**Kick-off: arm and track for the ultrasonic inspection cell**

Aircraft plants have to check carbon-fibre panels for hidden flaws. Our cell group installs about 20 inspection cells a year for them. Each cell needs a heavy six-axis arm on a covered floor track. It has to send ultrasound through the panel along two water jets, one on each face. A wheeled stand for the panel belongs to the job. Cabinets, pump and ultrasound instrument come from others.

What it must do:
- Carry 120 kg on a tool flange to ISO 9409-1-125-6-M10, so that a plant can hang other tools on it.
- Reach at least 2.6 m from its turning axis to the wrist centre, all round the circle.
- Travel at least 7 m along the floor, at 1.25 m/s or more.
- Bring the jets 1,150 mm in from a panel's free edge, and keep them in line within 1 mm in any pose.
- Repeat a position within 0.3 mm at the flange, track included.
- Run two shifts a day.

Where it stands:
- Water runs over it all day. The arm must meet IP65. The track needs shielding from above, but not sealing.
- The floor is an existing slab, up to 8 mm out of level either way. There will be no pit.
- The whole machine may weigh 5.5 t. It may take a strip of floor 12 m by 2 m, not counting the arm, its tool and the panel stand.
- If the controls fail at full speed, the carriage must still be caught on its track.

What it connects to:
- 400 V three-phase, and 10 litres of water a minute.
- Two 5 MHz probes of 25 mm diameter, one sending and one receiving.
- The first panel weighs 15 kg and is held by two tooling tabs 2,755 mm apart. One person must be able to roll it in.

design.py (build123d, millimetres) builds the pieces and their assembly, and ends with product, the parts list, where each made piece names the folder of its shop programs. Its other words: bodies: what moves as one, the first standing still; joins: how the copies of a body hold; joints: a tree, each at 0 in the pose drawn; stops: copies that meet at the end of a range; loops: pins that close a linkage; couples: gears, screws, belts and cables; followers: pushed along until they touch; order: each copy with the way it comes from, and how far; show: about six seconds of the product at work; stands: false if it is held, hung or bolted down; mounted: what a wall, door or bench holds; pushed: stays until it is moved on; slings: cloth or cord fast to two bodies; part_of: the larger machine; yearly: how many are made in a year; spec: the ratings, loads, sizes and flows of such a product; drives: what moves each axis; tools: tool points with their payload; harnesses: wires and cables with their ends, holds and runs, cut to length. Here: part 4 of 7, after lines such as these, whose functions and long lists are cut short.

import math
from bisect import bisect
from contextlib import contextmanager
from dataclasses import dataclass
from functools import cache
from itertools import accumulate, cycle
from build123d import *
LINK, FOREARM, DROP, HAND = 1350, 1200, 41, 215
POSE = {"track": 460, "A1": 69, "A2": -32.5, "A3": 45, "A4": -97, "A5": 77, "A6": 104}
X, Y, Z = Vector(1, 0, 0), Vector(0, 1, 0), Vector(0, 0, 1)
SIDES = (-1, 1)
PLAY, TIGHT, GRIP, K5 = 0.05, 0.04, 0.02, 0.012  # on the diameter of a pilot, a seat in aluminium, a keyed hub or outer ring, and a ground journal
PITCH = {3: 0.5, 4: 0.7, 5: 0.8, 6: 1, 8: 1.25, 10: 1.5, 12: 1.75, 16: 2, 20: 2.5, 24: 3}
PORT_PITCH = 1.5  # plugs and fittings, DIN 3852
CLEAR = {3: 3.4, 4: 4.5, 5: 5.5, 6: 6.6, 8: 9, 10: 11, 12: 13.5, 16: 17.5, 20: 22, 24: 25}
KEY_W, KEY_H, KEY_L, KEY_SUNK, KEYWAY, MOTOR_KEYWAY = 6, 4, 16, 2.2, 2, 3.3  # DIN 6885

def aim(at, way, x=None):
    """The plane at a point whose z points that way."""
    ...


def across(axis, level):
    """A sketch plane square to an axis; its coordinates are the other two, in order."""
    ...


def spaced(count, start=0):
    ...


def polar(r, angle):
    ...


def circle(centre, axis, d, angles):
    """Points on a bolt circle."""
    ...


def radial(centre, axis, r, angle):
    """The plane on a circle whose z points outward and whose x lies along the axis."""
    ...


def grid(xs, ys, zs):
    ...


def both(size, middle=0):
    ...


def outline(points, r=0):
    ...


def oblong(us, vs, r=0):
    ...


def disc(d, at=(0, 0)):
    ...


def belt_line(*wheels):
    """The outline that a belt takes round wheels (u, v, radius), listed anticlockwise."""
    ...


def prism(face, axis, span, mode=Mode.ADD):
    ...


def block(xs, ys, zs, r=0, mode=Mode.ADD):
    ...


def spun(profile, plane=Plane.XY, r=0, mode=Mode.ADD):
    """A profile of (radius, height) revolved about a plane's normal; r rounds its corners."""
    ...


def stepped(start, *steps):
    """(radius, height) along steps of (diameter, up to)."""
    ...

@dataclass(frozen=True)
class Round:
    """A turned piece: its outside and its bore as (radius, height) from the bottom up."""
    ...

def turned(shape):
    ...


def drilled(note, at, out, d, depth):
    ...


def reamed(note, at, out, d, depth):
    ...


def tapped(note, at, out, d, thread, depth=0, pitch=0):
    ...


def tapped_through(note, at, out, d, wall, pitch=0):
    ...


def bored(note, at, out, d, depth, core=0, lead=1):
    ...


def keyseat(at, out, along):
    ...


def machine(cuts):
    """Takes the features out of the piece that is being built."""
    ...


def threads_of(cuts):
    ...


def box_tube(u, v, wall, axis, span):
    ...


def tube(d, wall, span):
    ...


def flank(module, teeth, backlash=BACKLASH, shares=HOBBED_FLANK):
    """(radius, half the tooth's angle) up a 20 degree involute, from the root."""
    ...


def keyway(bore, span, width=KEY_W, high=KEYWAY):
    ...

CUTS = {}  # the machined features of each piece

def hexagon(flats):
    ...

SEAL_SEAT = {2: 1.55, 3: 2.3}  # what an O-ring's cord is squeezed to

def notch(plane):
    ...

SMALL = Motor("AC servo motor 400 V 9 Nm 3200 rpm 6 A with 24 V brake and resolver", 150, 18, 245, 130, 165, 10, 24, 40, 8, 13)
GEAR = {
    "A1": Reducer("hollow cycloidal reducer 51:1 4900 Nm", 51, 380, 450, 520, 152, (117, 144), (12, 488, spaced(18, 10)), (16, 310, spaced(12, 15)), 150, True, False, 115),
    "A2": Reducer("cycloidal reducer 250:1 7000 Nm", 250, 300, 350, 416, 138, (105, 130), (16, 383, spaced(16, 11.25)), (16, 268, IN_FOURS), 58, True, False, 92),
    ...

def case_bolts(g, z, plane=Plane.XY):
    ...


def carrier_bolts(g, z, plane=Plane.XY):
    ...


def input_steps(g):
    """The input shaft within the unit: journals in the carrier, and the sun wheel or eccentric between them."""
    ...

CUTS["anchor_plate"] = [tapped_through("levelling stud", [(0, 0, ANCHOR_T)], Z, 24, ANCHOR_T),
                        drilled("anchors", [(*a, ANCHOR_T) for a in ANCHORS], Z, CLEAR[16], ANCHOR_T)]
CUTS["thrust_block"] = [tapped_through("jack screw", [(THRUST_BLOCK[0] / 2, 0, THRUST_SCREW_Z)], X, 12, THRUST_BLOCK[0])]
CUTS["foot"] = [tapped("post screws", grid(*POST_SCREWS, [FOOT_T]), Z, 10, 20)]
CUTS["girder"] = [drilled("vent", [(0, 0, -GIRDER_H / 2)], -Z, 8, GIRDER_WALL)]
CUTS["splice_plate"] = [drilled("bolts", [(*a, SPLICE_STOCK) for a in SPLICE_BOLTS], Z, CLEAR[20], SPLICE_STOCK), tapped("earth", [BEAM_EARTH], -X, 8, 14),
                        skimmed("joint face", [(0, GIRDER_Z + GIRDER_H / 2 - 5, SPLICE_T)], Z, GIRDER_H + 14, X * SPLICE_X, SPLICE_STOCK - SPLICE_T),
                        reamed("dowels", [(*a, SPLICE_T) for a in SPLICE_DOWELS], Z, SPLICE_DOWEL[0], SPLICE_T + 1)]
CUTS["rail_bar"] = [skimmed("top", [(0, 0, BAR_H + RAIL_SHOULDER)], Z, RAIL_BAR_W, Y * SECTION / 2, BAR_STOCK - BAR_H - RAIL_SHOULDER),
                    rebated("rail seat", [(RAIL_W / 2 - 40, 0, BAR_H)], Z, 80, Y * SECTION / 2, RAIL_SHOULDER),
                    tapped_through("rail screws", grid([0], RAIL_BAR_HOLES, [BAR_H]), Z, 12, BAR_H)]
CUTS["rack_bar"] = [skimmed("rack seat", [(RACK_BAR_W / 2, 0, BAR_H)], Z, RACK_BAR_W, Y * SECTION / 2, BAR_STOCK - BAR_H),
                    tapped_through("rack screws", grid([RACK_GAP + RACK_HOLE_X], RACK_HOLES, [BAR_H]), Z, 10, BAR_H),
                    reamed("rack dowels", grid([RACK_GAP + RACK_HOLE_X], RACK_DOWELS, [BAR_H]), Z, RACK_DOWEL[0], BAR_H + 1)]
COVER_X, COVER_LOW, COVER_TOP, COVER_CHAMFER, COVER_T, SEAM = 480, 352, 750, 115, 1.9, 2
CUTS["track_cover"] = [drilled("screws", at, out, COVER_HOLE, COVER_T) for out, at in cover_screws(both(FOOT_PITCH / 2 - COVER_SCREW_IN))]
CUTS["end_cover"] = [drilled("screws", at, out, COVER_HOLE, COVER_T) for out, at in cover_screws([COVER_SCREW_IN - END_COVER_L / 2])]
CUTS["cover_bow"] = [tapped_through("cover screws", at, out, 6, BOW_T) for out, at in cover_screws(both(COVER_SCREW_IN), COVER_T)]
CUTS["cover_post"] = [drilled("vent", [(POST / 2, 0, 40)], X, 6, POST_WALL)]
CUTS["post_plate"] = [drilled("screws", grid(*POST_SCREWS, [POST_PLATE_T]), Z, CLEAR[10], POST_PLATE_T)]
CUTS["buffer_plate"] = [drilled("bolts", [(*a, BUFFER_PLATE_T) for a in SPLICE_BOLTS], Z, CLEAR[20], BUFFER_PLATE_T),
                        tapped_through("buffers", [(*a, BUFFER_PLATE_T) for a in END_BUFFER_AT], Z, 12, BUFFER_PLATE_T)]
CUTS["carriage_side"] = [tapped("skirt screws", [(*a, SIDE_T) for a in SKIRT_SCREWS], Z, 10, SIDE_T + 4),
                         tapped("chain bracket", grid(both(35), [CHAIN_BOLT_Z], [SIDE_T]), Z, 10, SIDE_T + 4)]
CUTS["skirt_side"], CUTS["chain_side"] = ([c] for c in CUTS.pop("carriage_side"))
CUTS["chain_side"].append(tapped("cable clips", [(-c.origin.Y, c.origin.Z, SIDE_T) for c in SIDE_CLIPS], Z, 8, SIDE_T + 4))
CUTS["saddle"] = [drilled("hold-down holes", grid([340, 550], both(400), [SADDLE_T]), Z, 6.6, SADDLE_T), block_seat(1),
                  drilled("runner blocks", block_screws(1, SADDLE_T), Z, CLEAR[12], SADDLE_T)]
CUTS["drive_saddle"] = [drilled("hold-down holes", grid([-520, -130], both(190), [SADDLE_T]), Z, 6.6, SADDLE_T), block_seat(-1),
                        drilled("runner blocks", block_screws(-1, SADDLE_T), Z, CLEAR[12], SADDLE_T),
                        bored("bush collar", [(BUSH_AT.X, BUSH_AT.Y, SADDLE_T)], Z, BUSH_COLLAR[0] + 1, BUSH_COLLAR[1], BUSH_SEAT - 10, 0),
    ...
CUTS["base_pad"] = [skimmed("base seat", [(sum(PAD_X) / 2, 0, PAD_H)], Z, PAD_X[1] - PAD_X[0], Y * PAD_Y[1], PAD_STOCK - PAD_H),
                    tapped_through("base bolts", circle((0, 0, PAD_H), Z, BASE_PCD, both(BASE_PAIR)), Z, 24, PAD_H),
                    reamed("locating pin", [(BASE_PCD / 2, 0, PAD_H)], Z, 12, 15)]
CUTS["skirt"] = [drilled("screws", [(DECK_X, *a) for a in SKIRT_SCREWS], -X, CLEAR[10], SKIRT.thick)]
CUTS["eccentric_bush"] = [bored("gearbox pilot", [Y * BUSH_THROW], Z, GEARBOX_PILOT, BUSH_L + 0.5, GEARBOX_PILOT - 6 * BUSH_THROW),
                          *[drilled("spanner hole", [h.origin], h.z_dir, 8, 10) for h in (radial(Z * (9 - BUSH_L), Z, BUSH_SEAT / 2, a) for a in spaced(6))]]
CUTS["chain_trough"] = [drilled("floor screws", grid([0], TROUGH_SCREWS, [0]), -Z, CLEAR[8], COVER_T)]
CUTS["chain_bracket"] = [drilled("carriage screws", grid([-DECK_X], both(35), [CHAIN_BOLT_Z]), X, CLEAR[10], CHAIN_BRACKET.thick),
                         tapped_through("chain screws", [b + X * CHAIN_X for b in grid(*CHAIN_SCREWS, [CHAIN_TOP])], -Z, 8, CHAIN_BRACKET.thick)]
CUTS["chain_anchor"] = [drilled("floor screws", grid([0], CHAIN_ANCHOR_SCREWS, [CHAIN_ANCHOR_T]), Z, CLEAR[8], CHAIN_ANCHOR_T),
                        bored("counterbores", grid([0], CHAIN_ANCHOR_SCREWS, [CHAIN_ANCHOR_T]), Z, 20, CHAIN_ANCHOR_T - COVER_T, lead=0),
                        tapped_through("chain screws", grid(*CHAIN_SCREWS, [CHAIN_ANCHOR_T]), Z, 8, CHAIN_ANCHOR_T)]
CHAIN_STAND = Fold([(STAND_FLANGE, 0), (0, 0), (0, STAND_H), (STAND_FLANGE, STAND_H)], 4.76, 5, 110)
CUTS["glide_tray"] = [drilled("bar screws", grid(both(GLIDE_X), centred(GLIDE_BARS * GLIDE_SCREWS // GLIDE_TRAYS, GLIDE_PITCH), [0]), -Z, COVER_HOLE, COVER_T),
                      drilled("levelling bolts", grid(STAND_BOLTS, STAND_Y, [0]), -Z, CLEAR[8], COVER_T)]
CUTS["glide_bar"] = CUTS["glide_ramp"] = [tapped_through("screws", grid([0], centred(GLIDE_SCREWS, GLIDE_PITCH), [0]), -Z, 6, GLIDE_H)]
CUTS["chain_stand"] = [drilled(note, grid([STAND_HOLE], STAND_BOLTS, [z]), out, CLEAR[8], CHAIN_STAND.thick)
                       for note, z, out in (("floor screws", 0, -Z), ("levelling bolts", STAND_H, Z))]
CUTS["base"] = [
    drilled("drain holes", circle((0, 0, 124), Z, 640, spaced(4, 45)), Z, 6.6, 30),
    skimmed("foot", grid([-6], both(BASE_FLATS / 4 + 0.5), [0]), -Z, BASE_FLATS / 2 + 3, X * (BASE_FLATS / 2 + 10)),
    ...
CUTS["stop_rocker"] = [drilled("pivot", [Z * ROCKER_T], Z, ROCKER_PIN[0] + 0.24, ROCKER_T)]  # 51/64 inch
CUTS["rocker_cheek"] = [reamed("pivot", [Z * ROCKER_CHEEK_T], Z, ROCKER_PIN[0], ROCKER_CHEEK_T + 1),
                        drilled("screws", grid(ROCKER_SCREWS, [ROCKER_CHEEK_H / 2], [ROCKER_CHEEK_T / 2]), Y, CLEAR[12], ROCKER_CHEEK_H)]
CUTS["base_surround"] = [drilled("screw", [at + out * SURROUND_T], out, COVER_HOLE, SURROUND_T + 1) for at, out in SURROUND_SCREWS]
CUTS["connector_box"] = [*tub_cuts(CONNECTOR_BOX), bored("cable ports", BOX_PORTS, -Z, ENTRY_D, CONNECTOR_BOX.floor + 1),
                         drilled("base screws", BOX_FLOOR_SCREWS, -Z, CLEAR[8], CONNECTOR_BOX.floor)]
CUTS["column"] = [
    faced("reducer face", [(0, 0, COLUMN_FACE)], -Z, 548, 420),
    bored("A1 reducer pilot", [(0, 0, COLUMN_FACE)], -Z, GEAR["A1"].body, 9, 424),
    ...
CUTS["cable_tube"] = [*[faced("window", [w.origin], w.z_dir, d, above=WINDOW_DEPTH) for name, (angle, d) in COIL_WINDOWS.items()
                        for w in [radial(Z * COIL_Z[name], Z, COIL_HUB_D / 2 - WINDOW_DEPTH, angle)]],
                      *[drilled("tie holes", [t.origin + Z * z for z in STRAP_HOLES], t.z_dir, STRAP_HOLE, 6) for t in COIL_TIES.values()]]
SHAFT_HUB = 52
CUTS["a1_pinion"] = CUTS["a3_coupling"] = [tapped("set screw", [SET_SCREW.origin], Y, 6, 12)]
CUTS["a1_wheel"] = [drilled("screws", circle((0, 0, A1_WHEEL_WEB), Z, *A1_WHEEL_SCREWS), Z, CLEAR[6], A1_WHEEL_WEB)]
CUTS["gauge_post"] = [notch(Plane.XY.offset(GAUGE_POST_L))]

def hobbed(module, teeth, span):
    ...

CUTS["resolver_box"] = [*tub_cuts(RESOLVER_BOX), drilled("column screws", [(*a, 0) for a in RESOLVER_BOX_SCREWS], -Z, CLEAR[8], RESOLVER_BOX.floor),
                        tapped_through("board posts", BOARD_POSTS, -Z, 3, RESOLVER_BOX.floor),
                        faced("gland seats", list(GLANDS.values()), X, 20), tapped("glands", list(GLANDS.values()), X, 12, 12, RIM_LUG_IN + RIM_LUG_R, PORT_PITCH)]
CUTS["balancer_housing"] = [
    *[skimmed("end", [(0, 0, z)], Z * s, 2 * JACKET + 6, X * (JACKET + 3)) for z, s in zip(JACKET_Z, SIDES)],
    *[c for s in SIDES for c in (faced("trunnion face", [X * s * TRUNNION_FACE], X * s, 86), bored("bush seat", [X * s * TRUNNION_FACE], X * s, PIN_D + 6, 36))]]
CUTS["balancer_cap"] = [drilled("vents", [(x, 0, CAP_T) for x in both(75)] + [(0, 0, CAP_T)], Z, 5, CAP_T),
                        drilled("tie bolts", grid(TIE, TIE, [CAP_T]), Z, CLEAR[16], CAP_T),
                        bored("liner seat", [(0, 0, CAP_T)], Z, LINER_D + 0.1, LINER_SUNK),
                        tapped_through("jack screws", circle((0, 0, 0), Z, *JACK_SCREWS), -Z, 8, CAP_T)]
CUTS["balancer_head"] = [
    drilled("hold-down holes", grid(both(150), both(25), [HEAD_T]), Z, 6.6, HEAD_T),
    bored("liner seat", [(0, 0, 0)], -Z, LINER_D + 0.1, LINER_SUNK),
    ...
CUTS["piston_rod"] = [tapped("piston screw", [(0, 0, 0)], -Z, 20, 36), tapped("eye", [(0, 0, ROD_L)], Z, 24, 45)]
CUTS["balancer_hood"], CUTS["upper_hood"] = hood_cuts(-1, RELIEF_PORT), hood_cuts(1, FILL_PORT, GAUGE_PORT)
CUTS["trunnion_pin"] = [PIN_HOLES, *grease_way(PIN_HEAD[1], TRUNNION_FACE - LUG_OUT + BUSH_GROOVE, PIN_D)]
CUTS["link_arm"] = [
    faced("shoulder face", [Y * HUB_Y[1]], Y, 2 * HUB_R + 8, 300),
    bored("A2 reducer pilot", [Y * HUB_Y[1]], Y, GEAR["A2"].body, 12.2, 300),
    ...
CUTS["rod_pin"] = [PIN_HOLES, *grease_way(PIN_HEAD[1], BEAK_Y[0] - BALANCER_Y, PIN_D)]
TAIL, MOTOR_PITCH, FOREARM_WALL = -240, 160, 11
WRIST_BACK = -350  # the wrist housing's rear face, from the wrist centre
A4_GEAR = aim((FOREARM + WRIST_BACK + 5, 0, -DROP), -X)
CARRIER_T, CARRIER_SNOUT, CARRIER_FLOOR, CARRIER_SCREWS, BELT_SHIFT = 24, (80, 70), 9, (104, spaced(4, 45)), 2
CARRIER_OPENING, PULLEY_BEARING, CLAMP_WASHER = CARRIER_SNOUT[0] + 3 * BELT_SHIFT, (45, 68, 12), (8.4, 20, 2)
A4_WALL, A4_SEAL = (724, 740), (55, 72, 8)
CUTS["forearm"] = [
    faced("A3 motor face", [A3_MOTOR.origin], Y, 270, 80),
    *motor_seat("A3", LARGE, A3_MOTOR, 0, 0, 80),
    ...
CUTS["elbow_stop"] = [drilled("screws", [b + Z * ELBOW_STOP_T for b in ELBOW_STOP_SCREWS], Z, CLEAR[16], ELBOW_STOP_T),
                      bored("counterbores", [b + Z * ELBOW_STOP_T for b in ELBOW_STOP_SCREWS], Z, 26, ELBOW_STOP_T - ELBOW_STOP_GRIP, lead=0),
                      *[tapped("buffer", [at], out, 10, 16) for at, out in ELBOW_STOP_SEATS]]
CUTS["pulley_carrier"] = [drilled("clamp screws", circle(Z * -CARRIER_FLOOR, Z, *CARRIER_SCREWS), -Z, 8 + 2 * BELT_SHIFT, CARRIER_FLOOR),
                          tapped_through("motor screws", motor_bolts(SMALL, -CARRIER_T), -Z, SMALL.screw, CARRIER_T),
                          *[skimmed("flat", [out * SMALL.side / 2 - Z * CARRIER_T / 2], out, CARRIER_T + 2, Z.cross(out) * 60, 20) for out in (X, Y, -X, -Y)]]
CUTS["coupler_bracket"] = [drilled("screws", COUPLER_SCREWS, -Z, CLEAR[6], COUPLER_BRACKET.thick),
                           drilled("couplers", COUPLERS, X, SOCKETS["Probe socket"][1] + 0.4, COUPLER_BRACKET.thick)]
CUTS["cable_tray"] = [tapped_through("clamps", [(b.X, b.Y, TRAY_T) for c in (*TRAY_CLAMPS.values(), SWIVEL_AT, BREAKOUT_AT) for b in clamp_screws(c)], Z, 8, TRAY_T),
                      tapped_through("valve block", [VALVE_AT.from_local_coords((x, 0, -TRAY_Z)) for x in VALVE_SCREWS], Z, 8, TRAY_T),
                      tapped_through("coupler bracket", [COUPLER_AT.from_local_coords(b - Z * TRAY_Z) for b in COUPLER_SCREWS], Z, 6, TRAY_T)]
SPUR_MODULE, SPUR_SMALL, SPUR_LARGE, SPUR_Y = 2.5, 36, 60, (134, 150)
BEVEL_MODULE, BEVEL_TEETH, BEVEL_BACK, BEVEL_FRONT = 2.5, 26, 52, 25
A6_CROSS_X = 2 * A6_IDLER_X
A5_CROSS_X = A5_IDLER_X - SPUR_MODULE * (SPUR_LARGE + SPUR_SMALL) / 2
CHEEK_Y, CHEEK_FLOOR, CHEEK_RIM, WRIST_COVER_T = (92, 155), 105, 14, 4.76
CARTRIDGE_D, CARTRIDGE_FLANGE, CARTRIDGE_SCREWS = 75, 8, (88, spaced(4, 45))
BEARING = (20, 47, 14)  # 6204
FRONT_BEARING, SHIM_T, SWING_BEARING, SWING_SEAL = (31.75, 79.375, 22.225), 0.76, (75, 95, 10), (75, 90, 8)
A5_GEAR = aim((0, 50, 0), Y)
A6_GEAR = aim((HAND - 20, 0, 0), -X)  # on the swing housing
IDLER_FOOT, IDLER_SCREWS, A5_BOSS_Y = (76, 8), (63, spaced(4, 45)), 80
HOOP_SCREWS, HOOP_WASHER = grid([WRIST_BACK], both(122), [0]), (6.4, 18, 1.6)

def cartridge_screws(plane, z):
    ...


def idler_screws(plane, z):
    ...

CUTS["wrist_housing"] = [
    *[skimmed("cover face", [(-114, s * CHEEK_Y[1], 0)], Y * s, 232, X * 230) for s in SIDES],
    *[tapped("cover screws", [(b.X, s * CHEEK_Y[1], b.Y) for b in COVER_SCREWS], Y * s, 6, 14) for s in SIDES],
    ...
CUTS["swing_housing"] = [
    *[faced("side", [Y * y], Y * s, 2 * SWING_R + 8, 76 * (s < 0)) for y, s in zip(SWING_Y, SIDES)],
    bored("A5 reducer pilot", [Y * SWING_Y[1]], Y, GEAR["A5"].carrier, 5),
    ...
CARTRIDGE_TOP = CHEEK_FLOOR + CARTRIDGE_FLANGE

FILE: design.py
CARTRIDGE = Round(stepped(BEVEL_BACK, (CARTRIDGE_D - 0.03, CHEEK_FLOOR), (100, CARTRIDGE_TOP)),
                  stepped(BEVEL_BACK, (BEARING[1] - GRIP, BEVEL_BACK + BEARING[2]), (41, CARTRIDGE_TOP - BEARING[2]), (BEARING[1] - GRIP, CARTRIDGE_TOP)))
CUTS["cartridge"] = [drilled("screws", cartridge_screws(Plane.XY, CARTRIDGE_TOP), Z, CLEAR[6], CARTRIDGE_FLANGE)]
END_WASHER, WASHER_SEAT = (8.4, 24, 2), SPUR_Y[1] - 3  # an end screw holds each keyed wheel on its shaft
CROSS_END = WASHER_SEAT - 0.5
CROSS_SHAFT = Round(stepped(BEVEL_FRONT, (BEARING[0] + K5, CROSS_END)))
CROSS_KEYS = ((BEVEL_FRONT + BEVEL_BACK) / 2, SPUR_Y[0] + 2)

CUTS["cross_shaft"] = [keyseat(grid([BEARING[0] / 2], [0], CROSS_KEYS), X, Z), tapped("end screw", [Z * CROSS_END], Z, 8, 16)]
# An idler's pin is pressed into a steel spacer that is screwed to the cheek and holds it up to the bearing. The cover keeps the pin in,
# and the spacer's collar keeps the wheel on its bearing
IDLER_PIN = Round(stepped(CHEEK_Y[0], (BEARING[0] + K5, SPUR_Y[1]), (26, CHEEK_Y[1] - 0.3)))
IDLER_SPACER = Round(stepped(CHEEK_FLOOR, (IDLER_FOOT[0], CHEEK_FLOOR + IDLER_FOOT[1]), (50, SPUR_Y[0] - 1), (26, SPUR_Y[0] + 2)),
                     stepped(CHEEK_FLOOR, (BEARING[0] - K5, SPUR_Y[0] + 2)))
CUTS["idler_spacer"] = [drilled("screws", idler_screws(Plane.XY, CHEEK_FLOOR), -Z, CLEAR[6], IDLER_FOOT[1])]


def make_cartridge():
    with BuildPart() as p:
        turned(CARTRIDGE)
        machine(CUTS["cartridge"])
    return p.part


def make_cross_shaft():
    with BuildPart() as p:
        turned(CROSS_SHAFT)
        machine(CUTS["cross_shaft"])
    return p.part


def make_idler_pin():
    with BuildPart() as p:
        turned(IDLER_PIN)
    return p.part


def make_idler_spacer():
    with BuildPart() as p:
        turned(IDLER_SPACER)
        machine(CUTS["idler_spacer"])
    return p.part


def make_keeper_ring():  # between the cheek and the swing housing's floating bearing; its thickness is picked to suit the casting
    with BuildPart() as p:
        prism(disc(SWING_BEARING[0] + 10) - disc(SWING_BEARING[0] + 0.4), Z, (0, 4.76))
    return p.part


def make_bearing_shim():  # between the A4 reducer and the front bearing's outer ring
    with BuildPart() as p:
        prism(disc(FRONT_BEARING[1] - 0.4) - disc(66), Z, (0, SHIM_T))
    return p.part


def spur_blank(teeth, hub_from):
    return Round(stepped(hub_from, (28, hub_from + 2), (36, SPUR_Y[0]), (SPUR_MODULE * (teeth + 2), SPUR_Y[1])),
                 stepped(hub_from, (BEARING[0], WASHER_SEAT), (END_WASHER[1] + 2, SPUR_Y[1])))


def idler_blank(teeth):
    return Round(stepped(SPUR_Y[0], (SPUR_MODULE * (teeth + 2), SPUR_Y[1])), stepped(SPUR_Y[0], (41, SPUR_Y[0] + 2), (BEARING[1] - GRIP, SPUR_Y[1])))


A5_WHEEL_FROM = A5_GEAR.origin.Y + GEAR["A5"].length + 1
WRIST_GEAR, A5_WHEEL = spur_blank(SPUR_SMALL, CARTRIDGE_TOP), spur_blank(SPUR_LARGE, A5_WHEEL_FROM)
A5_IDLER, A6_IDLER = idler_blank(SPUR_LARGE), idler_blank(SPUR_SMALL)


def make_wrist_gear():
    with BuildPart() as p:
        turned(WRIST_GEAR)
        hobbed(SPUR_MODULE, SPUR_SMALL, SPUR_Y)
        keyway(BEARING[0], (CARTRIDGE_TOP, SPUR_Y[1]))
    return p.part


def make_a5_wheel():
    with BuildPart() as p:
        turned(A5_WHEEL)
        hobbed(SPUR_MODULE, SPUR_LARGE, SPUR_Y)
        keyway(BEARING[0], (A5_WHEEL_FROM, SPUR_Y[1]))
    return p.part


def make_a5_idler():
    with BuildPart() as p:
        turned(A5_IDLER)
        hobbed(SPUR_MODULE, SPUR_LARGE, SPUR_Y)
    return p.part


def make_a6_idler():
    with BuildPart() as p:
        turned(A6_IDLER)
        hobbed(SPUR_MODULE, SPUR_SMALL, SPUR_Y)
    return p.part


def make_bevel_gear(bore):
    """A mitre gear; its cones' apex is the origin."""
    pitch, m = BEVEL_MODULE * BEVEL_TEETH / 2, BEVEL_MODULE
    cone, inner, hub = pitch * math.sqrt(2), 0.72, bore / 2 + 4
    side = [polar(r, a) for r, a in flank(m, BEVEL_TEETH * math.sqrt(2), 0.15)][-3:]
    side = [(cone - 1.4 * m, side[0][1]), *side]
    tooth = [Vector(pitch + (u - cone) / math.sqrt(2), v, pitch - (u - cone) / math.sqrt(2)) for u, v in side + [(u, -v) for u, v in side[::-1]]]
    root = (pitch - 1.25 * m / math.sqrt(2), pitch + 1.25 * m / math.sqrt(2))
    with BuildPart() as p:
        spun([(bore / 2, root[1] * inner), (root[0] * inner, root[1] * inner), root, (root[0] - 3, root[1] + 3), (hub + 5, root[1] + 3),
              (hub + 5, BEVEL_BACK - 2), (hub, BEVEL_BACK - 2), (hub, BEVEL_BACK), (bore / 2, BEVEL_BACK)])
        one = Solid.make_loft([Wire.make_polygon([v * k for v in tooth]) for k in (inner + 0.005, 0.995)], True)
        add([Rot(0, 0, a) * one for a in spaced(BEVEL_TEETH)])
        keyway(bore, (0, BEVEL_BACK))
    return p.part


# Concentric shafts through the forearm: diameter, bore, from, to, and the middles of their keys, along the forearm
PULLEY_TEETH, PULLEY_W, BELT_W = 28, 22, 20  # HTD 8M
PULLEY_D = PULLEY_TEETH * 8 / math.pi - 1.37
PULLEY_X = {"A5": TAIL + 74, "A4": TAIL + 74 + PULLEY_W + 2}
A4_SLEEVE = A4_GEAR.origin.X - 40
# A ball bearing in a cup on the A5 tube's nose locates the A6 pinion; the shim between them is picked on the bench to set the mesh.
# The shaft's far end floats in a jaw coupling
PINION_BEARING, PINION_SHIM, CUP_WEB = (19.05, 41.275, 7.938), (19.1, 26, 0.5), 2
CUP_SEAT = BEVEL_BACK + PINION_SHIM[2] + PINION_BEARING[2]  # from the cones' apex
COUPLING_D, COUPLING_FROM, COUPLING_HUB, COUPLING_GAP, COUPLING_FLOAT, SPIDER_BORE = 55, 18, 18, 18, 2, 27
SHAFTS = {"A4": (44.45, 38.1, PULLEY_X["A4"], A4_SLEEVE, (PULLEY_X["A4"] + PULLEY_W / 2, A4_SLEEVE - 20)),
          "A5": (31.75, 25.4, PULLEY_X["A5"], FOREARM + A6_CROSS_X - CUP_SEAT - CUP_WEB, (PULLEY_X["A5"] + PULLEY_W / 2, FOREARM + A5_CROSS_X - CROSS_KEYS[0])),
          "A6": (19.05, 0, TAIL + 52, FOREARM + A6_CROSS_X - BEVEL_FRONT, (TAIL + COUPLING_FROM + COUPLING_GAP + 1.5 * COUPLING_HUB, FOREARM + A6_CROSS_X - CROSS_KEYS[0]))}
SHAFT_LEAD = (0.45, 1.7)  # a 15 degree lead-in on both ends of each shaft
NEEDLE_L = 19
# How far the end needle bearings lie in from the tube's rear and front end: beyond the keyseats, where the wall is whole.
# A third lies midway and keeps the shaft within from whirling; it slides in on a mandrel while the honed tube is warm
NEEDLES_IN = {"A4": (24, 33), "A5": (24, 34)}
for axis_name, (shaft_d, _, shaft_from, _, shaft_keys) in SHAFTS.items():
    CUTS[f"{axis_name.lower()}_shaft"] = [keyseat(grid([shaft_d / 2], [0], [k - shaft_from for k in shaft_keys]), X, Z)]


def needle_seats(axis):
    """Where the middle, the rear and the front needle bearing begin."""
    rear, front = NEEDLES_IN[axis][0], SHAFTS[axis][3] - SHAFTS[axis][2] - NEEDLES_IN[axis][1] - NEEDLE_L
    return (rear + front) / 2, rear, front


def shaft_ends(axis):
    d, _, start, end, _ = SHAFTS[axis]
    return [(d / 2 - SHAFT_LEAD[0], 0), (d / 2, SHAFT_LEAD[1])], [(d / 2, end - start - SHAFT_LEAD[1]), (d / 2 - SHAFT_LEAD[0], end - start)]


def drive_shaft(axis):
    (rear, front), bore = shaft_ends(axis), SHAFTS[axis][1]
    spun([(bore / 2, 0), *rear, *front, (bore / 2, front[1][1])])
    machine(CUTS[f"{axis.lower()}_shaft"])


def make_a4_shaft():
    with BuildPart() as p:
        drive_shaft("A4")
    return p.part


def make_a5_shaft():
    with BuildPart() as p:
        drive_shaft("A5")
    return p.part


def make_a6_shaft():
    with BuildPart() as p:
        drive_shaft("A6")
    return p.part


SEAL_SLEEVE = Round([(A4_SEAL[0] / 2 - 2, 0), *stepped(6, (A4_SEAL[0], 22))], stepped(0, (SHAFTS["A4"][0] - TIGHT, 22)))
BEARING_CUP = Round(stepped(BEVEL_BACK, (47, CUP_SEAT + CUP_WEB), (40, CUP_SEAT + 20)),
                    stepped(BEVEL_BACK, (PINION_BEARING[1] - GRIP, CUP_SEAT), (29, CUP_SEAT + CUP_WEB), (SHAFTS["A5"][0] - TIGHT, CUP_SEAT + 20)), 0.3)


def make_seal_sleeve():
    with BuildPart() as p:
        turned(SEAL_SLEEVE)
    return p.part


def make_bearing_cup():
    with BuildPart() as p:
        turned(BEARING_CUP)
    return p.part


def make_pulley(bore, hub, width, key=(KEY_W, KEYWAY), nose=0):
    """With a hub for a motor, or with flanges that guide the belt; a nose bears on a bearing's inner ring."""
    with BuildPart() as p:
        with BuildSketch(Plane.XY.offset(hub)):
            Circle(PULLEY_D / 2)
            with PolarLocations(PULLEY_D / 2 - 0.8, PULLEY_TEETH):
                Circle(2.6, mode=Mode.SUBTRACT)
        extrude(amount=width)
        prism(disc(SHAFT_HUB), Z, (0, hub + width + nose))
        for z in () if hub else (0, width - 0.7):
            prism(disc(PULLEY_D + 4), Z, (z, z + 0.7))
        prism(disc(bore), Z, (0, hub + width + nose), Mode.SUBTRACT)
        keyway(bore, (0, hub + width + nose), *key)
    return p.part


MOTOR_PULLEY_FROM = 8 - CARRIER_T


def make_motor_pulley():
    with BuildPart() as p:
        add(make_pulley(SMALL.shaft, PULLEY_X["A5"] - TAIL - MOTOR_PULLEY_FROM, 2 * PULLEY_W + 2, (SMALL.key, MOTOR_KEYWAY)))
        prism(disc(SHAFT_HUB + 2) - disc(PULLEY_BEARING[0] + K5), Z, (0, CARRIER_SNOUT[1] - MOTOR_PULLEY_FROM), Mode.SUBTRACT)
    return p.part


def make_belt():
    with BuildPart() as p:
        prism(belt_line((MOTOR_PITCH, 0, PULLEY_D / 2 + 2.4), (0, 0, PULLEY_D / 2 + 2.4)), Z, (0, BELT_W))
        prism(belt_line((MOTOR_PITCH, 0, PULLEY_D / 2 + 0.02), (0, 0, PULLEY_D / 2 + 0.02)), Z, (0, BELT_W), Mode.SUBTRACT)
    return p.part


def jaws(angles):
    return [outline([polar(r, a + w) for r, w in ((17, -11), (27, -11), (27, 11), (17, 11))]) for a in angles]


def make_coupling_hub(bore, first_jaw, key=(KEY_W, KEYWAY)):
    """z = 0 is the middle of the coupling."""
    face = -COUPLING_GAP / 2
    with BuildPart() as p:
        turned(Round(stepped(face - COUPLING_HUB, (COUPLING_D, face)), stepped(face - COUPLING_HUB, (bore, face)), 0.4))
        for jaw in jaws(spaced(4, first_jaw)):
            prism(jaw, Z, (face, -face - COUPLING_FLOAT))
        keyway(bore, (face - COUPLING_HUB, face), *key)
    return p.part


def make_coupling_spider():
    with BuildPart() as p:
        prism(disc(52) - disc(SPIDER_BORE) - jaws(spaced(8)), Z, both(COUPLING_GAP / 2 - COUPLING_FLOAT))
    return p.part


def make_a4_input():
    g = GEAR["A4"]
    with BuildPart() as p:
        turned(Round(stepped(3, *input_steps(g)), stepped(3, (38, A4_GEAR.origin.X - A4_SLEEVE), (SHAFTS["A4"][0] - GRIP, g.length))))
        keyway(SHAFTS["A4"][0], (A4_GEAR.origin.X - A4_SLEEVE, g.length))
    return p.part


A5_INPUT_CUTS = [keyseat([(BEARING[0] / 2, 0, CROSS_KEYS[1] - A5_GEAR.origin.Y)], X, Z), tapped("end screw", [Z * (CROSS_END - A5_GEAR.origin.Y)], Z, 8, 16)]


def make_a5_input():
    g = GEAR["A5"]
    with BuildPart() as p:
        turned(Round(stepped(3, *input_steps(g)[:2], (g.bore - PLAY, g.length + 1), (BEARING[0] + GRIP, CROSS_END - A5_GEAR.origin.Y))))
        machine(A5_INPUT_CUTS)
    return p.part


def make_a6_input():
    g, centre = GEAR["A6"], A6_GEAR.origin.X
    with BuildPart() as p:
        turned(Round(stepped(3, *input_steps(g), (30, centre - BEVEL_BACK), (BEARING[0] + GRIP, centre - BEVEL_FRONT))))
        machine([keyseat([(BEARING[0] / 2, 0, centre - CROSS_KEYS[0])], X, Z)])
    return p.part


# ISO 9409-1-125-6-M10; the tool face is z = 0
FLANGE_T, FLANGE_D, FLANGE_PCD, FLANGE_PILOT = HAND - A6_GEAR.origin.X, 160, 125, 80
# The flange closes A6's oil room: an O-ring on the carrier's face inside the screws, and a cap that the oil presses on its shoulder
FLANGE_SEAL, FLANGE_CAP, FLANGE_CAP_Z = (44, 2), (32, 7), -11
TOOL_FLANGE = Round(stepped(-FLANGE_T - 5, (FLANGE_D, 0)),
                    stepped(-FLANGE_T - 5, (GEAR["A6"].carrier, -FLANGE_T), (FLANGE_SEAL[0] + 2 * FLANGE_SEAL[1], SEAL_SEAT[2] - FLANGE_T), (FLANGE_CAP[0], FLANGE_CAP_Z), (26, -8), (FLANGE_PILOT, 0)))
FLANGE_SCREWS, FLANGE_DOWEL = spaced(6, 30), (FLANGE_PCD / 2, 0, 0)
FLANGE_SUNK = 16  # the reducer's screws lie below the floor of the 80 H7 x 8 centring bore
CUTS["tool_flange"] = [drilled("reducer screws", carrier_bolts(GEAR["A6"], -FLANGE_T), -Z, CLEAR[8], FLANGE_T - FLANGE_SUNK),
                       bored("counterbores", carrier_bolts(GEAR["A6"], 0), Z, 14, FLANGE_SUNK, lead=0),
                       tapped("tool screws", circle((0, 0, 0), Z, FLANGE_PCD, FLANGE_SCREWS), Z, 10, 16),
                       reamed("dowel", [FLANGE_DOWEL], Z, 10, 12),
                       notch(radial(Z * -FLANGE_T, Z, FLANGE_D / 2, 0))]  # A6 is zeroed with this mark over the front hoop's


def make_sealing_cap(d, width):
    with BuildPart() as p:
        turned(Round(stepped(-width, (d, 0))))
        prism(disc(d - 4), Z, (-width, -2), Mode.SUBTRACT)
    return p.part


def make_tool_flange():
    with BuildPart() as p:
        turned(TOOL_FLANGE)
        machine(CUTS["tool_flange"])
    return p.part


# ---------------------------------------------------------------- wrist sleeve, drawn on the swing housing
CLOTH, REAR_HOOP_R, FRONT_HOOP_R, HOOP_T, CUFF = 1.5, 176, 126, 12, 187
# The front hoop slides over the A6 reducer and is held on its flange by the reducer's screws
FRONT_HOOP_X, HOOP_WEB, WASHER_M8 = CUFF - HOOP_T - 2, 8, (8.4, 16, 1.6)
HOOP_SEAT = A6_GEAR.origin.X - GEAR["A6"].flange_z[0] - FRONT_HOOP_X
FRONT_HOOP = Round(stepped(HOOP_SEAT, (190, 0), (2 * FRONT_HOOP_R, HOOP_T)), stepped(HOOP_SEAT, (GEAR["A6"].body + PLAY, HOOP_SEAT + HOOP_WEB), (172, HOOP_T)))
RING_SCREWS = (241, spaced(4, 45))
CUTS["front_hoop"] = [tapped_through("feed-through screws", circle((0, 0, HOOP_T), Z, *RING_SCREWS), Z, 5, HOOP_T),
                      drilled("reducer screws", case_bolts(GEAR["A6"], HOOP_SEAT + HOOP_WEB), Z, CLEAR[8], HOOP_WEB), notch(aim((91, 0, HOOP_T), Z))]
SLEEVE_TAIL = [(-680, 116), (-600, 124), (-520, 146), (-460, 152), (-410, 172), (WRIST_BACK - 40, REAR_HOOP_R)]
# Between the hoops the sleeve has 805 mm of cloth above and 850 below, where either end of A5's range needs 740; the spare gathers inside the bend
SLEEVE_TIES, SLEEVE_FOLDS, SLEEVE_SWELL, FOLD_HEIGHT = (WRIST_BACK + 25, CUFF - 22), 6, (41, 86, 19), (4, 35)  # swell: sideways, outward, over the cheeks
SLEEVE_END = 590
SLEEVE_REAR, SLEEVE_FRONT = (aim((0, 0, 0), X.rotate(Axis.Y, a), Z.rotate(Axis.Y, a)) for a in (-POSE["A5"], 0))


def sleeve_bag(t, angle):
    """The cloth without its folds; t runs from hoop to hoop, and the angle round from the inside of the bend."""
    rear, front = Vector(SLEEVE_TIES[0], 0, -REAR_HOOP_R).rotate(Axis.Y, -POSE["A5"]), Vector(SLEEVE_TIES[1], 0, -FRONT_HOOP_R)
    r, swell, (c, s) = REAR_HOOP_R + (FRONT_HOOP_R - REAR_HOOP_R) * t, math.sin(math.pi * t ** 1.3), polar(1, angle)
    return rear + (front - rear) * t + Vector(0, (r + SLEEVE_SWELL[0] * swell) * s, (r + SLEEVE_SWELL[1] * swell) * (1 - c)).rotate(Axis.Y, POSE["A5"] * (t - 1))


def sleeve_fold(t, angle, grow):
    """A point of the cloth's inside, or with grow of its outside."""
    out = (sleeve_bag(t, angle + 1) - sleeve_bag(t, angle - 1)).cross(sleeve_bag(t + 0.01, angle) - sleeve_bag(t - 0.01, angle)).normalized()
    gathered = polar(1, angle / 2)[0] ** 4
    fold = (FOLD_HEIGHT[0] + (FOLD_HEIGHT[1] - FOLD_HEIGHT[0]) * gathered) * math.sin(2 * math.pi * SLEEVE_FOLDS * t)
    swell = SLEEVE_SWELL[2] * (1 - polar(1, angle)[0] ** 4) * min(8 * t, 1)
    return sleeve_bag(t, angle) + out * ((fold + swell * (1 + 2 * gathered)) * min(12 * (1 - t), 1) + grow * (1 + 2 * gathered))


def sleeve_skin(grow):
    """The faces of tail, folds and cuff, and the two hems."""
    angles, steps = range(0, 181, 15), 8 * SLEEVE_FOLDS

    def bow(points):
        return Wire([Edge.make_spline(points, [Y * points[1].Y, Y * -points[-2].Y], parameters=list(range(len(points))), scale=False)])

    def hoops(on, *rows):
        return [bow([on.from_local_coords((*polar(-r - grow, a), x)) for a in angles]) for x, r in rows]
    rear = hoops(SLEEVE_REAR, *SLEEVE_TAIL, (SLEEVE_TIES[0], REAR_HOOP_R))
    cuff = hoops(SLEEVE_FRONT, (SLEEVE_TIES[1], FRONT_HOOP_R), (CUFF, FRONT_HOOP_R))
    folds = [bow([sleeve_fold(k / steps, a, grow) for a in angles]) for k in range(1, steps) if k % 4]
    half = [*Shell.make_loft(rear[:-1]).faces(), *Shell.make_loft([*rear[-2:], *folds, *cuff], True).faces()]
    return half + [face.mirror(Plane.XZ) for face in half], [Wire([hem.edge(), hem.edge().mirror(Plane.XZ)]) for hem in (rear[0], cuff[1])]


def make_wrist_sleeve():
    (inner, inner_hems), (outer, outer_hems) = sleeve_skin(0), sleeve_skin(CLOTH)
    with BuildPart() as p:
        add(Solid(Shell([*outer, *inner, *(Face(a, [b]) for a, b in zip(outer_hems, inner_hems))])))
        split(bisect_by=across(Z, -SLEEVE_END))
    return p.part


CUFF_CORD_D = 10


def make_cuff_cord():  # in the sleeve's hem, drawn tight on the hoop
    with BuildPart() as p:
        Torus(FRONT_HOOP_R + CUFF_CORD_D / 2, CUFF_CORD_D / 2)
    return p.part


def make_rear_hoop():
    with BuildPart() as p:
        prism(disc(2 * REAR_HOOP_R), Z, (0, HOOP_T))
        prism(disc(2 * REAR_HOOP_R - 44) & oblong(both(106), both(200)), Z, (0, HOOP_T), Mode.SUBTRACT)
        machine(CUTS["rear_hoop"])
    return p.part


CUTS["rear_hoop"] = [drilled("screws", [(b.Y, 0, HOOP_T) for b in HOOP_SCREWS], Z, CLEAR[6], HOOP_T)]


def make_front_hoop():
    with BuildPart() as p:
        turned(FRONT_HOOP)
        machine(CUTS["front_hoop"])
    return p.part


# ---------------------------------------------------------------- ultrasonic yoke: x leaves the flange, the legs hang along -z
HUB_D, HUB_T, YOKE_PLATE_T = 230, 36, 19.05
YOKE_BLOCK, YOKE_BLOCK_WALL, YOKE_BLOCK_X = (177.8, 177.8), 7.938, (HUB_T + YOKE_PLATE_T, 226)
CROSS_D, CROSS_Z, CROSS_X, YOKE_WALL, YOKE_CAP_T = 158.75, 516, (68, 939), 4.762, 4.76
LEGS = {"inner": (148, 139.7), "outer": (848, 152.4)}  # place and diameter
LEG_END, SOLE_T, JET_Z, COPE_GAP = -888, 9.53, -962, 0.1
BRACE_D, BRACE_WALL, BRACE_APEX = 76.2, 3.175, {"inner": 446, "outer": 434}
YOKE_SCREWS, YOKE_DOWEL = (212, [a + b for a in (0, 180) for b in (-10, 0, 10)]), Vector(0, 105, 0)  # clear of the block's weld

# Water and the probes' signals cross A6 in a rotary feed-through: its hub bolts to the ISO 9409-1-125-6-M10 face, its ring to the front hoop
# The hub's skirt reaches back over the flange. On it lie two water grooves between three seals; the slip ring is in the ring's dry front face
HUB_JOURNAL, HUB_SKIRT, HUB_PORT_Z, WATER_GROOVES = (186, 14), -27, 25, ((-19, -10), (-3, 6))
HUB_PORTS = {"outer water": 30, "outer signal": 48, "inner water": -30, "inner signal": -48}
HUB_CUTS = [drilled("flange screws", circle((0, 0, HUB_T), Z, FLANGE_PCD, FLANGE_SCREWS), Z, CLEAR[10], HUB_T),
            bored("counterbores", circle((0, 0, HUB_T), Z, FLANGE_PCD, FLANGE_SCREWS), Z, 17.5, 14, lead=0),
            tapped("yoke screws", circle((0, 0, HUB_T), Z, *YOKE_SCREWS), Z, 10, 24),
            reamed("dowel", [FLANGE_DOWEL], -Z, 10, 14), reamed("yoke dowel", [YOKE_DOWEL + Z * HUB_T], Z, 10, 12)]
RING_FOOT = (CUFF - 2 - HAND, CUFF + 4 - HAND)
RING_ELBOW, RING_SPOUT = aim((152, 0, -7), Vector(math.sin(math.radians(22)), 0, -math.cos(math.radians(22)))), 45


def make_feed_through_hub():
    with BuildPart() as p:
        turned(Round(stepped(-6, (FLANGE_PILOT - PLAY, 0), HUB_JOURNAL, (HUB_D, HUB_T), (80 - PLAY, HUB_T + 6)), stepped(-6, (40, HUB_T + 6)), 1))
        tube(HUB_JOURNAL[0], (HUB_JOURNAL[0] - FLANGE_D) / 2 - 1, (HUB_SKIRT, 2))
        machine(HUB_CUTS)
    return p.part

def make_feed_through_ring():
    top = HUB_JOURNAL[1] - 0.2
    with BuildPart() as p:
        turned(Round(stepped(RING_FOOT[0], (2 * FRONT_HOOP_R - 1, RING_FOOT[1]), (HUB_D, top)), stepped(RING_FOOT[0], (HUB_JOURNAL[0] + 0.2, top)), 1))
        for span in WATER_GROOVES:
            prism(disc(HUB_JOURNAL[0] + 10), Z, span, Mode.SUBTRACT)
        prism(oblong((HUB_D / 2 - 8, RING_ELBOW.origin.X + 20), (RING_FOOT[1] + 1, 10), 9), Y, both(20))
        spun([(0, 0), (16, 0), (16, 28), (18, 28), (18, RING_SPOUT), (0, RING_SPOUT)], RING_ELBOW)
        machine([drilled("screws", circle((0, 0, RING_FOOT[1]), Z, *RING_SCREWS), Z, CLEAR[5], 6)])
    return p.part


CUTS["yoke_plate"] = [bored("pilot", [(0, 0, YOKE_PLATE_T)], Z, 80, YOKE_PLATE_T + 0.5, 74),
                      drilled("screws", circle((0, 0, YOKE_PLATE_T), Z, *YOKE_SCREWS), Z, CLEAR[10], YOKE_PLATE_T),
                      reamed("dowel", [YOKE_DOWEL + Z * YOKE_PLATE_T], Z, 10, YOKE_PLATE_T + 1)]


def make_yoke_plate():
    with BuildPart() as p:
        prism(disc(HUB_D + 6), Z, (0, YOKE_PLATE_T))
        machine(CUTS["yoke_plate"])
    return p.part


CUTS["yoke_block"] = [bored("leg", [(LEGS["inner"][0], 0, s * YOKE_BLOCK[1] / 2)], Z * s, LEGS["inner"][1] + 0.3, 16, lead=0) for s in SIDES]


def make_yoke_block():
    with BuildPart() as p:
        box_tube(*YOKE_BLOCK, YOKE_BLOCK_WALL, X, YOKE_BLOCK_X)
        machine(CUTS["yoke_block"])
    return p.part


def make_block_cap():
    with BuildPart() as p:
        block(both(YOKE_BLOCK[0] / 2 - 2), both(YOKE_BLOCK[1] / 2 - 2), (0, YOKE_CAP_T), 14)
    return p.part


def leg_top(d):
    """Where a leg is sawn off, short of the points of its cope."""
    return CROSS_Z - math.sqrt((CROSS_D / 2) ** 2 - (d / 2 - YOKE_WALL) ** 2)


def leg(d):
    tube(d, YOKE_WALL, (LEG_END, leg_top(d)))
    prism(disc(CROSS_D + 2 * COPE_GAP, (0, CROSS_Z)), X, both(d), Mode.SUBTRACT)


MATCHING_BOX, MATCHING_SCREWS = aim((0, -LEGS["inner"][1] / 2, -760), -Y, Z), both(54)
CUTS["inner_leg"] = [tapped_through("matching box", [MATCHING_BOX.from_local_coords((x, 0)) for x in MATCHING_SCREWS], -Y, 4, YOKE_WALL)]


def make_inner_leg():
    with BuildPart() as p:
        leg(LEGS["inner"][1])
        machine(CUTS["inner_leg"])
    return p.part


def make_outer_leg():
    with BuildPart() as p:
        leg(LEGS["outer"][1])
    return p.part


def brace_copes(name):
    """A brace lies along z, from the leg's axis to the cross tube's: (place, axis, diameter) of the two tubes that it meets."""
    x, d = LEGS[name]
    return [(Vector(), (X + Z).normalized(), d + 2 * COPE_GAP), (Z * abs(BRACE_APEX[name] - x) * math.sqrt(2), (X - Z).normalized(), CROSS_D + 2 * COPE_GAP)]


def brace_span(name):
    (low, _, leg_d), (high, _, cross_d) = brace_copes(name)
    return round(low.Z + leg_d / math.sqrt(2) - BRACE_D / 2 + 2), round(high.Z - cross_d / math.sqrt(2) + BRACE_D / 2 - 2)


def brace(name):
    tube(BRACE_D, BRACE_WALL, brace_span(name))
    for at, axis, d in brace_copes(name):
        extrude(aim(at, axis) * disc(d), 300, both=True, mode=Mode.SUBTRACT)


def make_inner_brace():
    with BuildPart() as p:
        brace("inner")
    return p.part


def make_outer_brace():
    with BuildPart() as p:
        brace("outer")
    return p.part


CUTS["cross_tube"] = [drilled("vents into legs and braces", grid([0], [-CROSS_D / 2], [x for x, _ in LEGS.values()] + [BRACE_APEX["inner"] - CROSS_D / 2, BRACE_APEX["outer"] + CROSS_D / 2]), -Y, 8, 7)]


def make_cross_tube():
    with BuildPart() as p:
        tube(CROSS_D, YOKE_WALL, CROSS_X)
        machine(CUTS["cross_tube"])
    return p.part


def make_tube_cap():
    with BuildPart() as p:
        prism(disc(CROSS_D - 2), Z, (0, YOKE_CAP_T))
    return p.part


EYE_T = 12.7


def make_lifting_eye():
    with BuildPart() as p:
        prism(belt_line((0, 24, 30), (-36, 2, 2), (36, 2, 2)) - disc(26, (0, 26)), Z, (0, EYE_T))
    return p.part


LEG_TIES, LEG_TIE = (100, -140), (LEGS["inner"][1], LEGS["inner"][1] + 4, 9)
MATCHING_SOCKETS = grid([-45], both(20), [20])


def make_matching_box():  # it tunes the sending probe to its cable
    with BuildPart() as p:
        block(both(45), both(36), (0, 34), 5)
        block(both(62), both(8), (0, 4), 3)
        machine([drilled("screws", grid(MATCHING_SCREWS, [0], [4]), Z, CLEAR[4], 4)])
    return p.part


# Nozzle heads: x points at the part, from the leg's axis
NOZZLE_X, NOZZLE_BODY_L, NOZZLE_BODY = 190, 190, (76.2, 82.55)
JET_DROP = LEG_END - SOLE_T - JET_Z
# Each head hangs on four studs with a nut on either side of the sole plate: they set its height and tilt, and the wide holes its side and yaw
SOLE_SCREWS, SOLE_HOLE, HEAD_STUD_L, HEAD_STUD_IN = ((100, 160), both(26)), 13, 65, 22
BODY_Z = (-NOZZLE_BODY[0] / 2, NOZZLE_BODY[1] - NOZZLE_BODY[0] / 2)
PROBE_D, PROBE_L, PROBE_SUNK = 25, 70, 90
JET_D = 6  # 5 litres a minute leave each jet at 3 m/s
CHAMBER_D, CHAMBER_L, SPIGOT, NOZZLE_SEAL, PROBE_SEAL = 46, 70, 6, (46, 2), (19, 3)


def make_sole_plate():
    with BuildPart() as p:
        prism(belt_line((0, 0, 78), (165, -30, 14), (165, 30, 14)) - disc(30, (-45, 0)), Z, (0, SOLE_T))
        for b in grid(*SOLE_SCREWS, [0]):
            prism(disc(SOLE_HOLE, (b.X, b.Y)), Z, (0, SOLE_T), Mode.SUBTRACT)
    return p.part


def make_sole_gusset():
    with BuildPart() as p:
        prism(outline([(0, 0), (96, 0), (96, 14), (12, 145), (0, 145)]), Z, (0, SOLE_T))
    return p.part


WATER_PORT = Vector(NOZZLE_X - 50, 0, BODY_Z[0])
NOZZLE_SCREWS = (62, spaced(4, 45))
CUTS["nozzle_body"] = [bored("water chamber", [X * NOZZLE_X], X, CHAMBER_D, CHAMBER_L, lead=0),
                       bored("O-ring seat", [X * NOZZLE_X], X, CHAMBER_D + 5, SEAL_SEAT[2], CHAMBER_D - 1, lead=0),
                       bored("probe seat", [X * (NOZZLE_X - CHAMBER_L)], X, PROBE_D, PROBE_SUNK + SEAL_SEAT[3] - CHAMBER_L, lead=0),
                       drilled("probe cable", [X * (NOZZLE_X - NOZZLE_BODY_L)], -X, 17, NOZZLE_BODY_L - PROBE_SUNK),
                       tapped("nozzle screws", circle(X * NOZZLE_X, X, *NOZZLE_SCREWS), X, 5, 14),
                       tapped("water inlet", [WATER_PORT], -Z, 16, 20, pitch=PORT_PITCH),
                       tapped("studs", grid(*SOLE_SCREWS, [BODY_Z[1]]), Z, 8, HEAD_STUD_IN)]


def make_nozzle_body():
    with BuildPart() as p:
        block((NOZZLE_X - NOZZLE_BODY_L, NOZZLE_X), both(NOZZLE_BODY[0] / 2), BODY_Z)
        machine(CUTS["nozzle_body"])
    return p.part


# The bore is one smooth taper of 9 degrees a side, which funnels the sound into the jet
NOZZLE = Round([*stepped(-SPIGOT, (CHAMBER_D - PLAY, 0), (74, 8)), (24, 8), (24, 40), (8, 100)],
               [(19.5, -SPIGOT), (JET_D / 2, 94), (JET_D / 2, 100)], 0.3)
CUTS["nozzle"] = [drilled("screws", circle((0, 0, 8), Z, *NOZZLE_SCREWS), Z, CLEAR[5], 8)]
# The nozzle's spigot bears on the straightener, whose lip holds the probe down on its O-ring
STRAIGHTENER_Z = (-32, PROBE_L - PROBE_SUNK, -SPIGOT)
STRAIGHTENER = Round(stepped(STRAIGHTENER_Z[0], (CHAMBER_D + 2 * TIGHT, -SPIGOT)), stepped(STRAIGHTENER_Z[0], (PROBE_D + 0.2, STRAIGHTENER_Z[1]), (PROBE_D - 4, -SPIGOT)), 0.3)
CUTS["flow_straightener"] = [drilled("water ways", circle(Z * -SPIGOT, Z, 33.5, spaced(14)), Z, 5, -SPIGOT - STRAIGHTENER_Z[0])]


def make_nozzle():
    with BuildPart() as p:
        turned(NOZZLE)
        machine(CUTS["nozzle"])
    return p.part


def make_flow_straightener():
    with BuildPart() as p:
        turned(STRAIGHTENER)
        machine(CUTS["flow_straightener"])
    return p.part


def make_probe():
    with BuildPart() as p:
        turned(Round(stepped(-100, (16, 0), (PROBE_D - PLAY, PROBE_L))))
    return p.part


def make_hose_fitting():
    with BuildPart() as p:
        turned(Round(stepped(-12, (16, 8), (18, 28))))
        prism(hexagon(22), Z, (0, 8))
        prism(disc(16, (0, 19)), X, (-26, 0))
        prism(disc(8), Z, (-12, 24), Mode.SUBTRACT)
        prism(disc(7, (0, 19)), X, (-26, 0), Mode.SUBTRACT)
    return p.part


# ---------------------------------------------------------------- the part's fixture
FIXTURE_X, FIXTURE_Y, FIXTURE_Z, PROFILE = (1445, 2295), (-270, 2620), 118, 45
CROSS_PROFILE_L = FIXTURE_X[1] - FIXTURE_X[0] - PROFILE
CROSS_PROFILE_Y = (FIXTURE_Y[0] + PROFILE, FIXTURE_Y[1] - PROFILE)
FIXTURE_TOP = FIXTURE_Z + 2 * PROFILE
POST_BLOCK = (127, 44.45, 38.1)
UPRIGHT_L, UPRIGHTS = 815, [(1795, CROSS_PROFILE_Y[0] + PROFILE / 2), (1865, CROSS_PROFILE_Y[1] - PROFILE / 2)]
UPRIGHT_TOP = FIXTURE_TOP + UPRIGHT_L + 2 * POST_BLOCK[2]
PANEL_T, PANEL_TAB_X = 6, 1715
# (y, then x and z of the upper edge, the belly and the lower edge)
PANEL_RIBS = [(-150, (1762, 1135), (1790, 900), (1840, 700)), (600, (1670, 1330), (1690, 1020), (1815, 770)), (1200, (1635, 1440), (1640, 1080), (1805, 790)),
              (1800, (1665, 1465), (1630, 1090), (1800, 780)), (2300, (1745, 1430), (1680, 1070), (1850, 765)), (2500, (1790, 1400), (1735, 1060), (1885, 760))]


def profile_section(across_cells, up_cells):
    """T-slot profile of 45 mm cells, each with a core hole for M12."""
    slot = outline([(-5, 1), (-5, -4), (-9.5, -4), (-9.5, -7), (-5, -13), (5, -13), (9.5, -7), (9.5, -4), (5, -4), (5, 1)])
    us, vs = ([(k - (n - 1) / 2) * PROFILE for k in range(n)] for n in (across_cells, up_cells))
    u, v = across_cells * PROFILE / 2, up_cells * PROFILE / 2
    cuts = [Pos(a, s * v) * Rot(0, 0, 90 - 90 * s) * slot for a in us for s in SIDES] + [Pos(s * u, b) * Rot(0, 0, -90 * s) * slot for b in vs for s in SIDES]
    cuts += [disc(12 - PITCH[12], (a, b)) for a in us for b in vs]
    cuts += [oblong(both(14), both(9 if across_cells == 1 else 14), 3)] * (up_cells > 1)
    return (oblong(both(u), both(v), 3) - cuts).face()


FRAME_SCREWS = [(y + dy, z) for y, s in zip(CROSS_PROFILE_Y, SIDES) for dy, z in ((-PROFILE / 2, PROFILE / 2), (PROFILE / 2, PROFILE / 2))]
POST_FOOT_SCREWS, ANGLE, ANGLE_T, ANGLE_HOLE = both(45), 42, 8, 27
CUTS["long_profile"] = [drilled("frame screws", [(PROFILE / 2, y, z) for y, z in FRAME_SCREWS], X, CLEAR[12], PROFILE)]
CUTS["cross_profile"] = [tapped("frame screws", grid([s * CROSS_PROFILE_L / 2], both(PROFILE / 2), [PROFILE / 2]), X * s, 12, 30) for s in SIDES]
CUTS["upright"] = [tapped("end", [(0, 0, z)], Z * s, 12, 32) for z, s in zip((0, UPRIGHT_L), SIDES)]
CUTS["post_block"] = [drilled("post screw", [(0, 0, 0)], -Z, CLEAR[12], POST_BLOCK[2]), bored("counterbore", [(0, 0, 0)], -Z, 20, 13, lead=0),
                      drilled("clamp screws", grid(POST_FOOT_SCREWS, [0], [0]), -Z, CLEAR[8], POST_BLOCK[2]),
                      *[tapped("angle bracket", [(s * POST_BLOCK[0] / 2, 0, ANGLE_HOLE)], X * s, 6, 9, 11.5) for s in SIDES]]


def make_long_profile():
    with BuildPart() as p:
        prism(profile_section(1, 2), Y, FIXTURE_Y)
        machine(CUTS["long_profile"])
    return p.part


def make_cross_profile():
    with BuildPart() as p:
        prism(profile_section(2, 2), X, both(CROSS_PROFILE_L / 2))
        machine(CUTS["cross_profile"])
    return p.part


def make_upright():
    with BuildPart() as p:
        prism(profile_section(1, 1), Z, (0, UPRIGHT_L))
        machine(CUTS["upright"])
    return p.part


def make_post_block():
    with BuildPart() as p:
        block(both(POST_BLOCK[0] / 2), both(POST_BLOCK[1] / 2), (0, POST_BLOCK[2]))
        machine(CUTS["post_block"])
    return p.part


def make_angle_bracket():
    with BuildPart() as p:
        prism(outline([(0, 0), (ANGLE, 0), (ANGLE, ANGLE_T), (ANGLE_T, ANGLE), (0, ANGLE)]), Y, both(ANGLE / 2))
        block((ANGLE_T, ANGLE), both(ANGLE / 2 - 4), (ANGLE_T, ANGLE), mode=Mode.SUBTRACT)
        machine([drilled("foot", [(ANGLE_HOLE, 0, 0)], -Z, CLEAR[8], ANGLE_T), drilled("back", [(0, 0, ANGLE_HOLE)], -X, CLEAR[6], ANGLE_T)])
    return p.part


LEVER_STUD = 70


def make_clamping_lever():
    with BuildPart() as p:
        turned(Round(stepped(-LEVER_STUD, (12, 0), (21, 12), (26, 42)), edge=1))
        prism(belt_line((0, 31, 10), (88, 58, 6)), Y, both(7))
    return p.part


SLOT_NUT_CUTS = [tapped("screw", [(0, 0, 0)], Z, 8, 7)]


def make_slot_nut():
    with BuildPart() as p:
        prism(outline([(-9, 0), (-9, -3), (-5, -7), (5, -7), (9, -3), (9, 0)]), X, both(10))
        machine(SLOT_NUT_CUTS)
    return p.part


def make_castor():  # braked; wheel and swivel are one piece with the fork
    with BuildPart() as p:
        spun([(0, -13), (32, -13), (40, -9), (40, 9), (32, 13), (0, 13)], aim((0, 0, 40 - FIXTURE_Z), X))
        for s in SIDES:
            prism(belt_line((0, 40 - FIXTURE_Z, 14), (20, -26, 8), (-20, -26, 8)), X, sorted((s * 16, s * 19)))
        prism(disc(12, (0, 40 - FIXTURE_Z)), X, both(23))
        turned(Round(stepped(-26, (60, -8), (40, 0), (8, 12))))
    return p.part


def make_panel():
    def section(y, *points):
        faces = [[Vector(x + dx, y, z) for x, z in points] for dx in both(PANEL_T / 2)]
        return Wire([*(Edge.make_three_point_arc(*f) for f in faces), *(Edge.make_line(faces[0][k], faces[1][k]) for k in (0, 2))])
    with BuildPart() as p:
        add(Solid.make_loft([section(*r) for r in PANEL_RIBS]))
        for (x, y), s in zip(UPRIGHTS, SIDES):
            block((PANEL_TAB_X, x + 60), sorted((y + s * 20, y - s * 72)), (UPRIGHT_TOP, UPRIGHT_TOP + PANEL_T))
            machine([drilled("tooling holes", grid([x + dx for dx in POST_FOOT_SCREWS], [y], [UPRIGHT_TOP + PANEL_T]), Z, CLEAR[8], PANEL_T)])
    return p.part


# ---------------------------------------------------------------- list of pieces
PIECES, PLACES, BODIES, JOINS, ORDER = {}, {}, {"track": []}, [], []
BENCH = [ORDER]
ORANGE, WHITE, BLACK, GREY = "#e8641e paint", "#dfe2e1 paint", "#1d1e20 paint", "#8d9296 paint"
S235, ALUMINIUM, CAST_ALUMINIUM, GEAR_STEEL = "mild steel S235", "aluminium 6061-T6", "aluminium A356", "case-hardening steel 16MnCr5"


def made(material, finish, *names):
    for name in names:
        folder = name.lower().replace(" ", "_")
        PIECES[name] = {"folder": folder, "material": material, "finish": finish, "threads": threads_of(CUTS.get(folder, []))}


def bought(name, what, grams, finish="steel", material="steel", threads=(), **more):
    PIECES[name] = {"bought": what, "grams": round(grams), "finish": finish, "material": material, "threads": list(threads), **more}


def thread(d, start, end, male=True, pitch=0):
    return [{"male": male, "d": d, "pitch": pitch or PITCH[d], "from": (0, 0, start), "to": (0, 0, end)}]


made(S235, "zinc steel", "Anchor plate", "Thrust block", "Foot boss", "Pinion washer", "Rocker cheek", "Gauge post", "Elbow stop", "Chain anchor")
made("structural steel S355", "zinc steel", "Stop rocker")
made(S235, BLACK, "Foot", "Girder", "Splice plate", "Rail bar", "Rack bar", "Cover post", "Post plate", "Cover bow", "Cover rib", "Buffer plate", "Limit flag", "Balancer cap", "Balancer head")
made(S235, WHITE, "Deck", "Skirt side", "Chain side", "Gusset", "Saddle", "Drive saddle", "Saddle rib", "Saddle keel", "Striker plate", "Base pad", "Chain bracket")
made("steel DC01", WHITE, "Track cover", "End cover", "End cap", "Skirt")
made("galvanised steel DX51D", "zinc steel", "Chain trough", "Cable shelf")
made("steel DC01", BLACK, "Balancer hood", "Upper hood", "Coupler bracket")
made("ABS", "#1d1e20 plastic", "Base surround")
made("ductile iron", ORANGE, "Base", "Column", "Link arm")
made("ductile iron", BLACK, "Balancer housing")
made(CAST_ALUMINIUM, ORANGE, "Forearm", "Wrist housing", "Swing housing")
made(CAST_ALUMINIUM, BLACK, "Connector box")
made(CAST_ALUMINIUM, "#8f917d paint", "Resolver box")
made(ALUMINIUM, BLACK, "Connector lid", "Cable tray")
made(ALUMINIUM, "#8f917d paint", "Resolver lid")
made("rubber EPDM", "black rubber", "Connector gasket", "Resolver gasket")
made("FR4", "green plastic", "Resolver board")
made("structural steel S355", "steel", "Cable tube", "Liner")
made("structural steel S355", "blackened steel", "Eccentric bush")
made(GEAR_STEEL, "steel", "A1 wheel", "A1 pinion", "Wrist gear", "A5 wheel", "A5 idler", "A6 idler", "Seal sleeve")
made("alloy steel 42CrMo4", "steel", "A4 shaft", "Cross shaft", "Idler pin", "A3 coupling", "Cartridge", "Bearing cup")
made("hardened shaft steel", "steel", "A5 shaft", "A6 shaft")  # the needle bearings run on them
made(S235, "steel", "Idler spacer", "Keeper ring")
made("alloy steel 42CrMo4", "blackened steel", "Trunnion pin", "Rod pin", "Tool flange")
made("cast iron", "steel", "Piston")
made("steel C45", "chrome", "Piston rod")
made(ALUMINIUM, ORANGE, "Pulley carrier", "Wrist cover", "Yoke block", "Block cap", "Inner leg", "Outer leg", "Inner brace", "Outer brace", "Cross tube", "Tube cap", "Lifting eye", "Sole plate", "Sole gusset")
made(ALUMINIUM, GREY, "Yoke plate")
made(ALUMINIUM, "aluminium", "Front hoop", "Post block")
made("aluminium 6063-T6", "aluminium", "Long profile", "Cross profile", "Upright")
made("acetal (POM)", "black plastic", "Rear hoop", "Nozzle body", "Flow straightener")
made("resin", "#b9bdc0 plastic", "Nozzle")
made("steel DC01", "steel", "Bearing shim")
made("galvanised steel DX51D", "zinc steel", "Glide tray")
made("UHMW-PE", "black plastic", "Glide bar", "Glide ramp")
made(S235, "zinc steel", "Chain stand")

bought("Anchor", "anchor screw M16, in the floor", 115, "zinc steel", threads=thread(16, 0, 20), hosted=True)
for name, grip in (("Floor screw", COVER_T), ("Stand screw", CHAIN_STAND.thick)):
    bought(name, "concrete screw 8 with a low head, in the floor", 4, "zinc steel", threads=thread(8, 0, grip), hosted=True)
bought("Rail", "profile rail 45 x 2300", 24000)
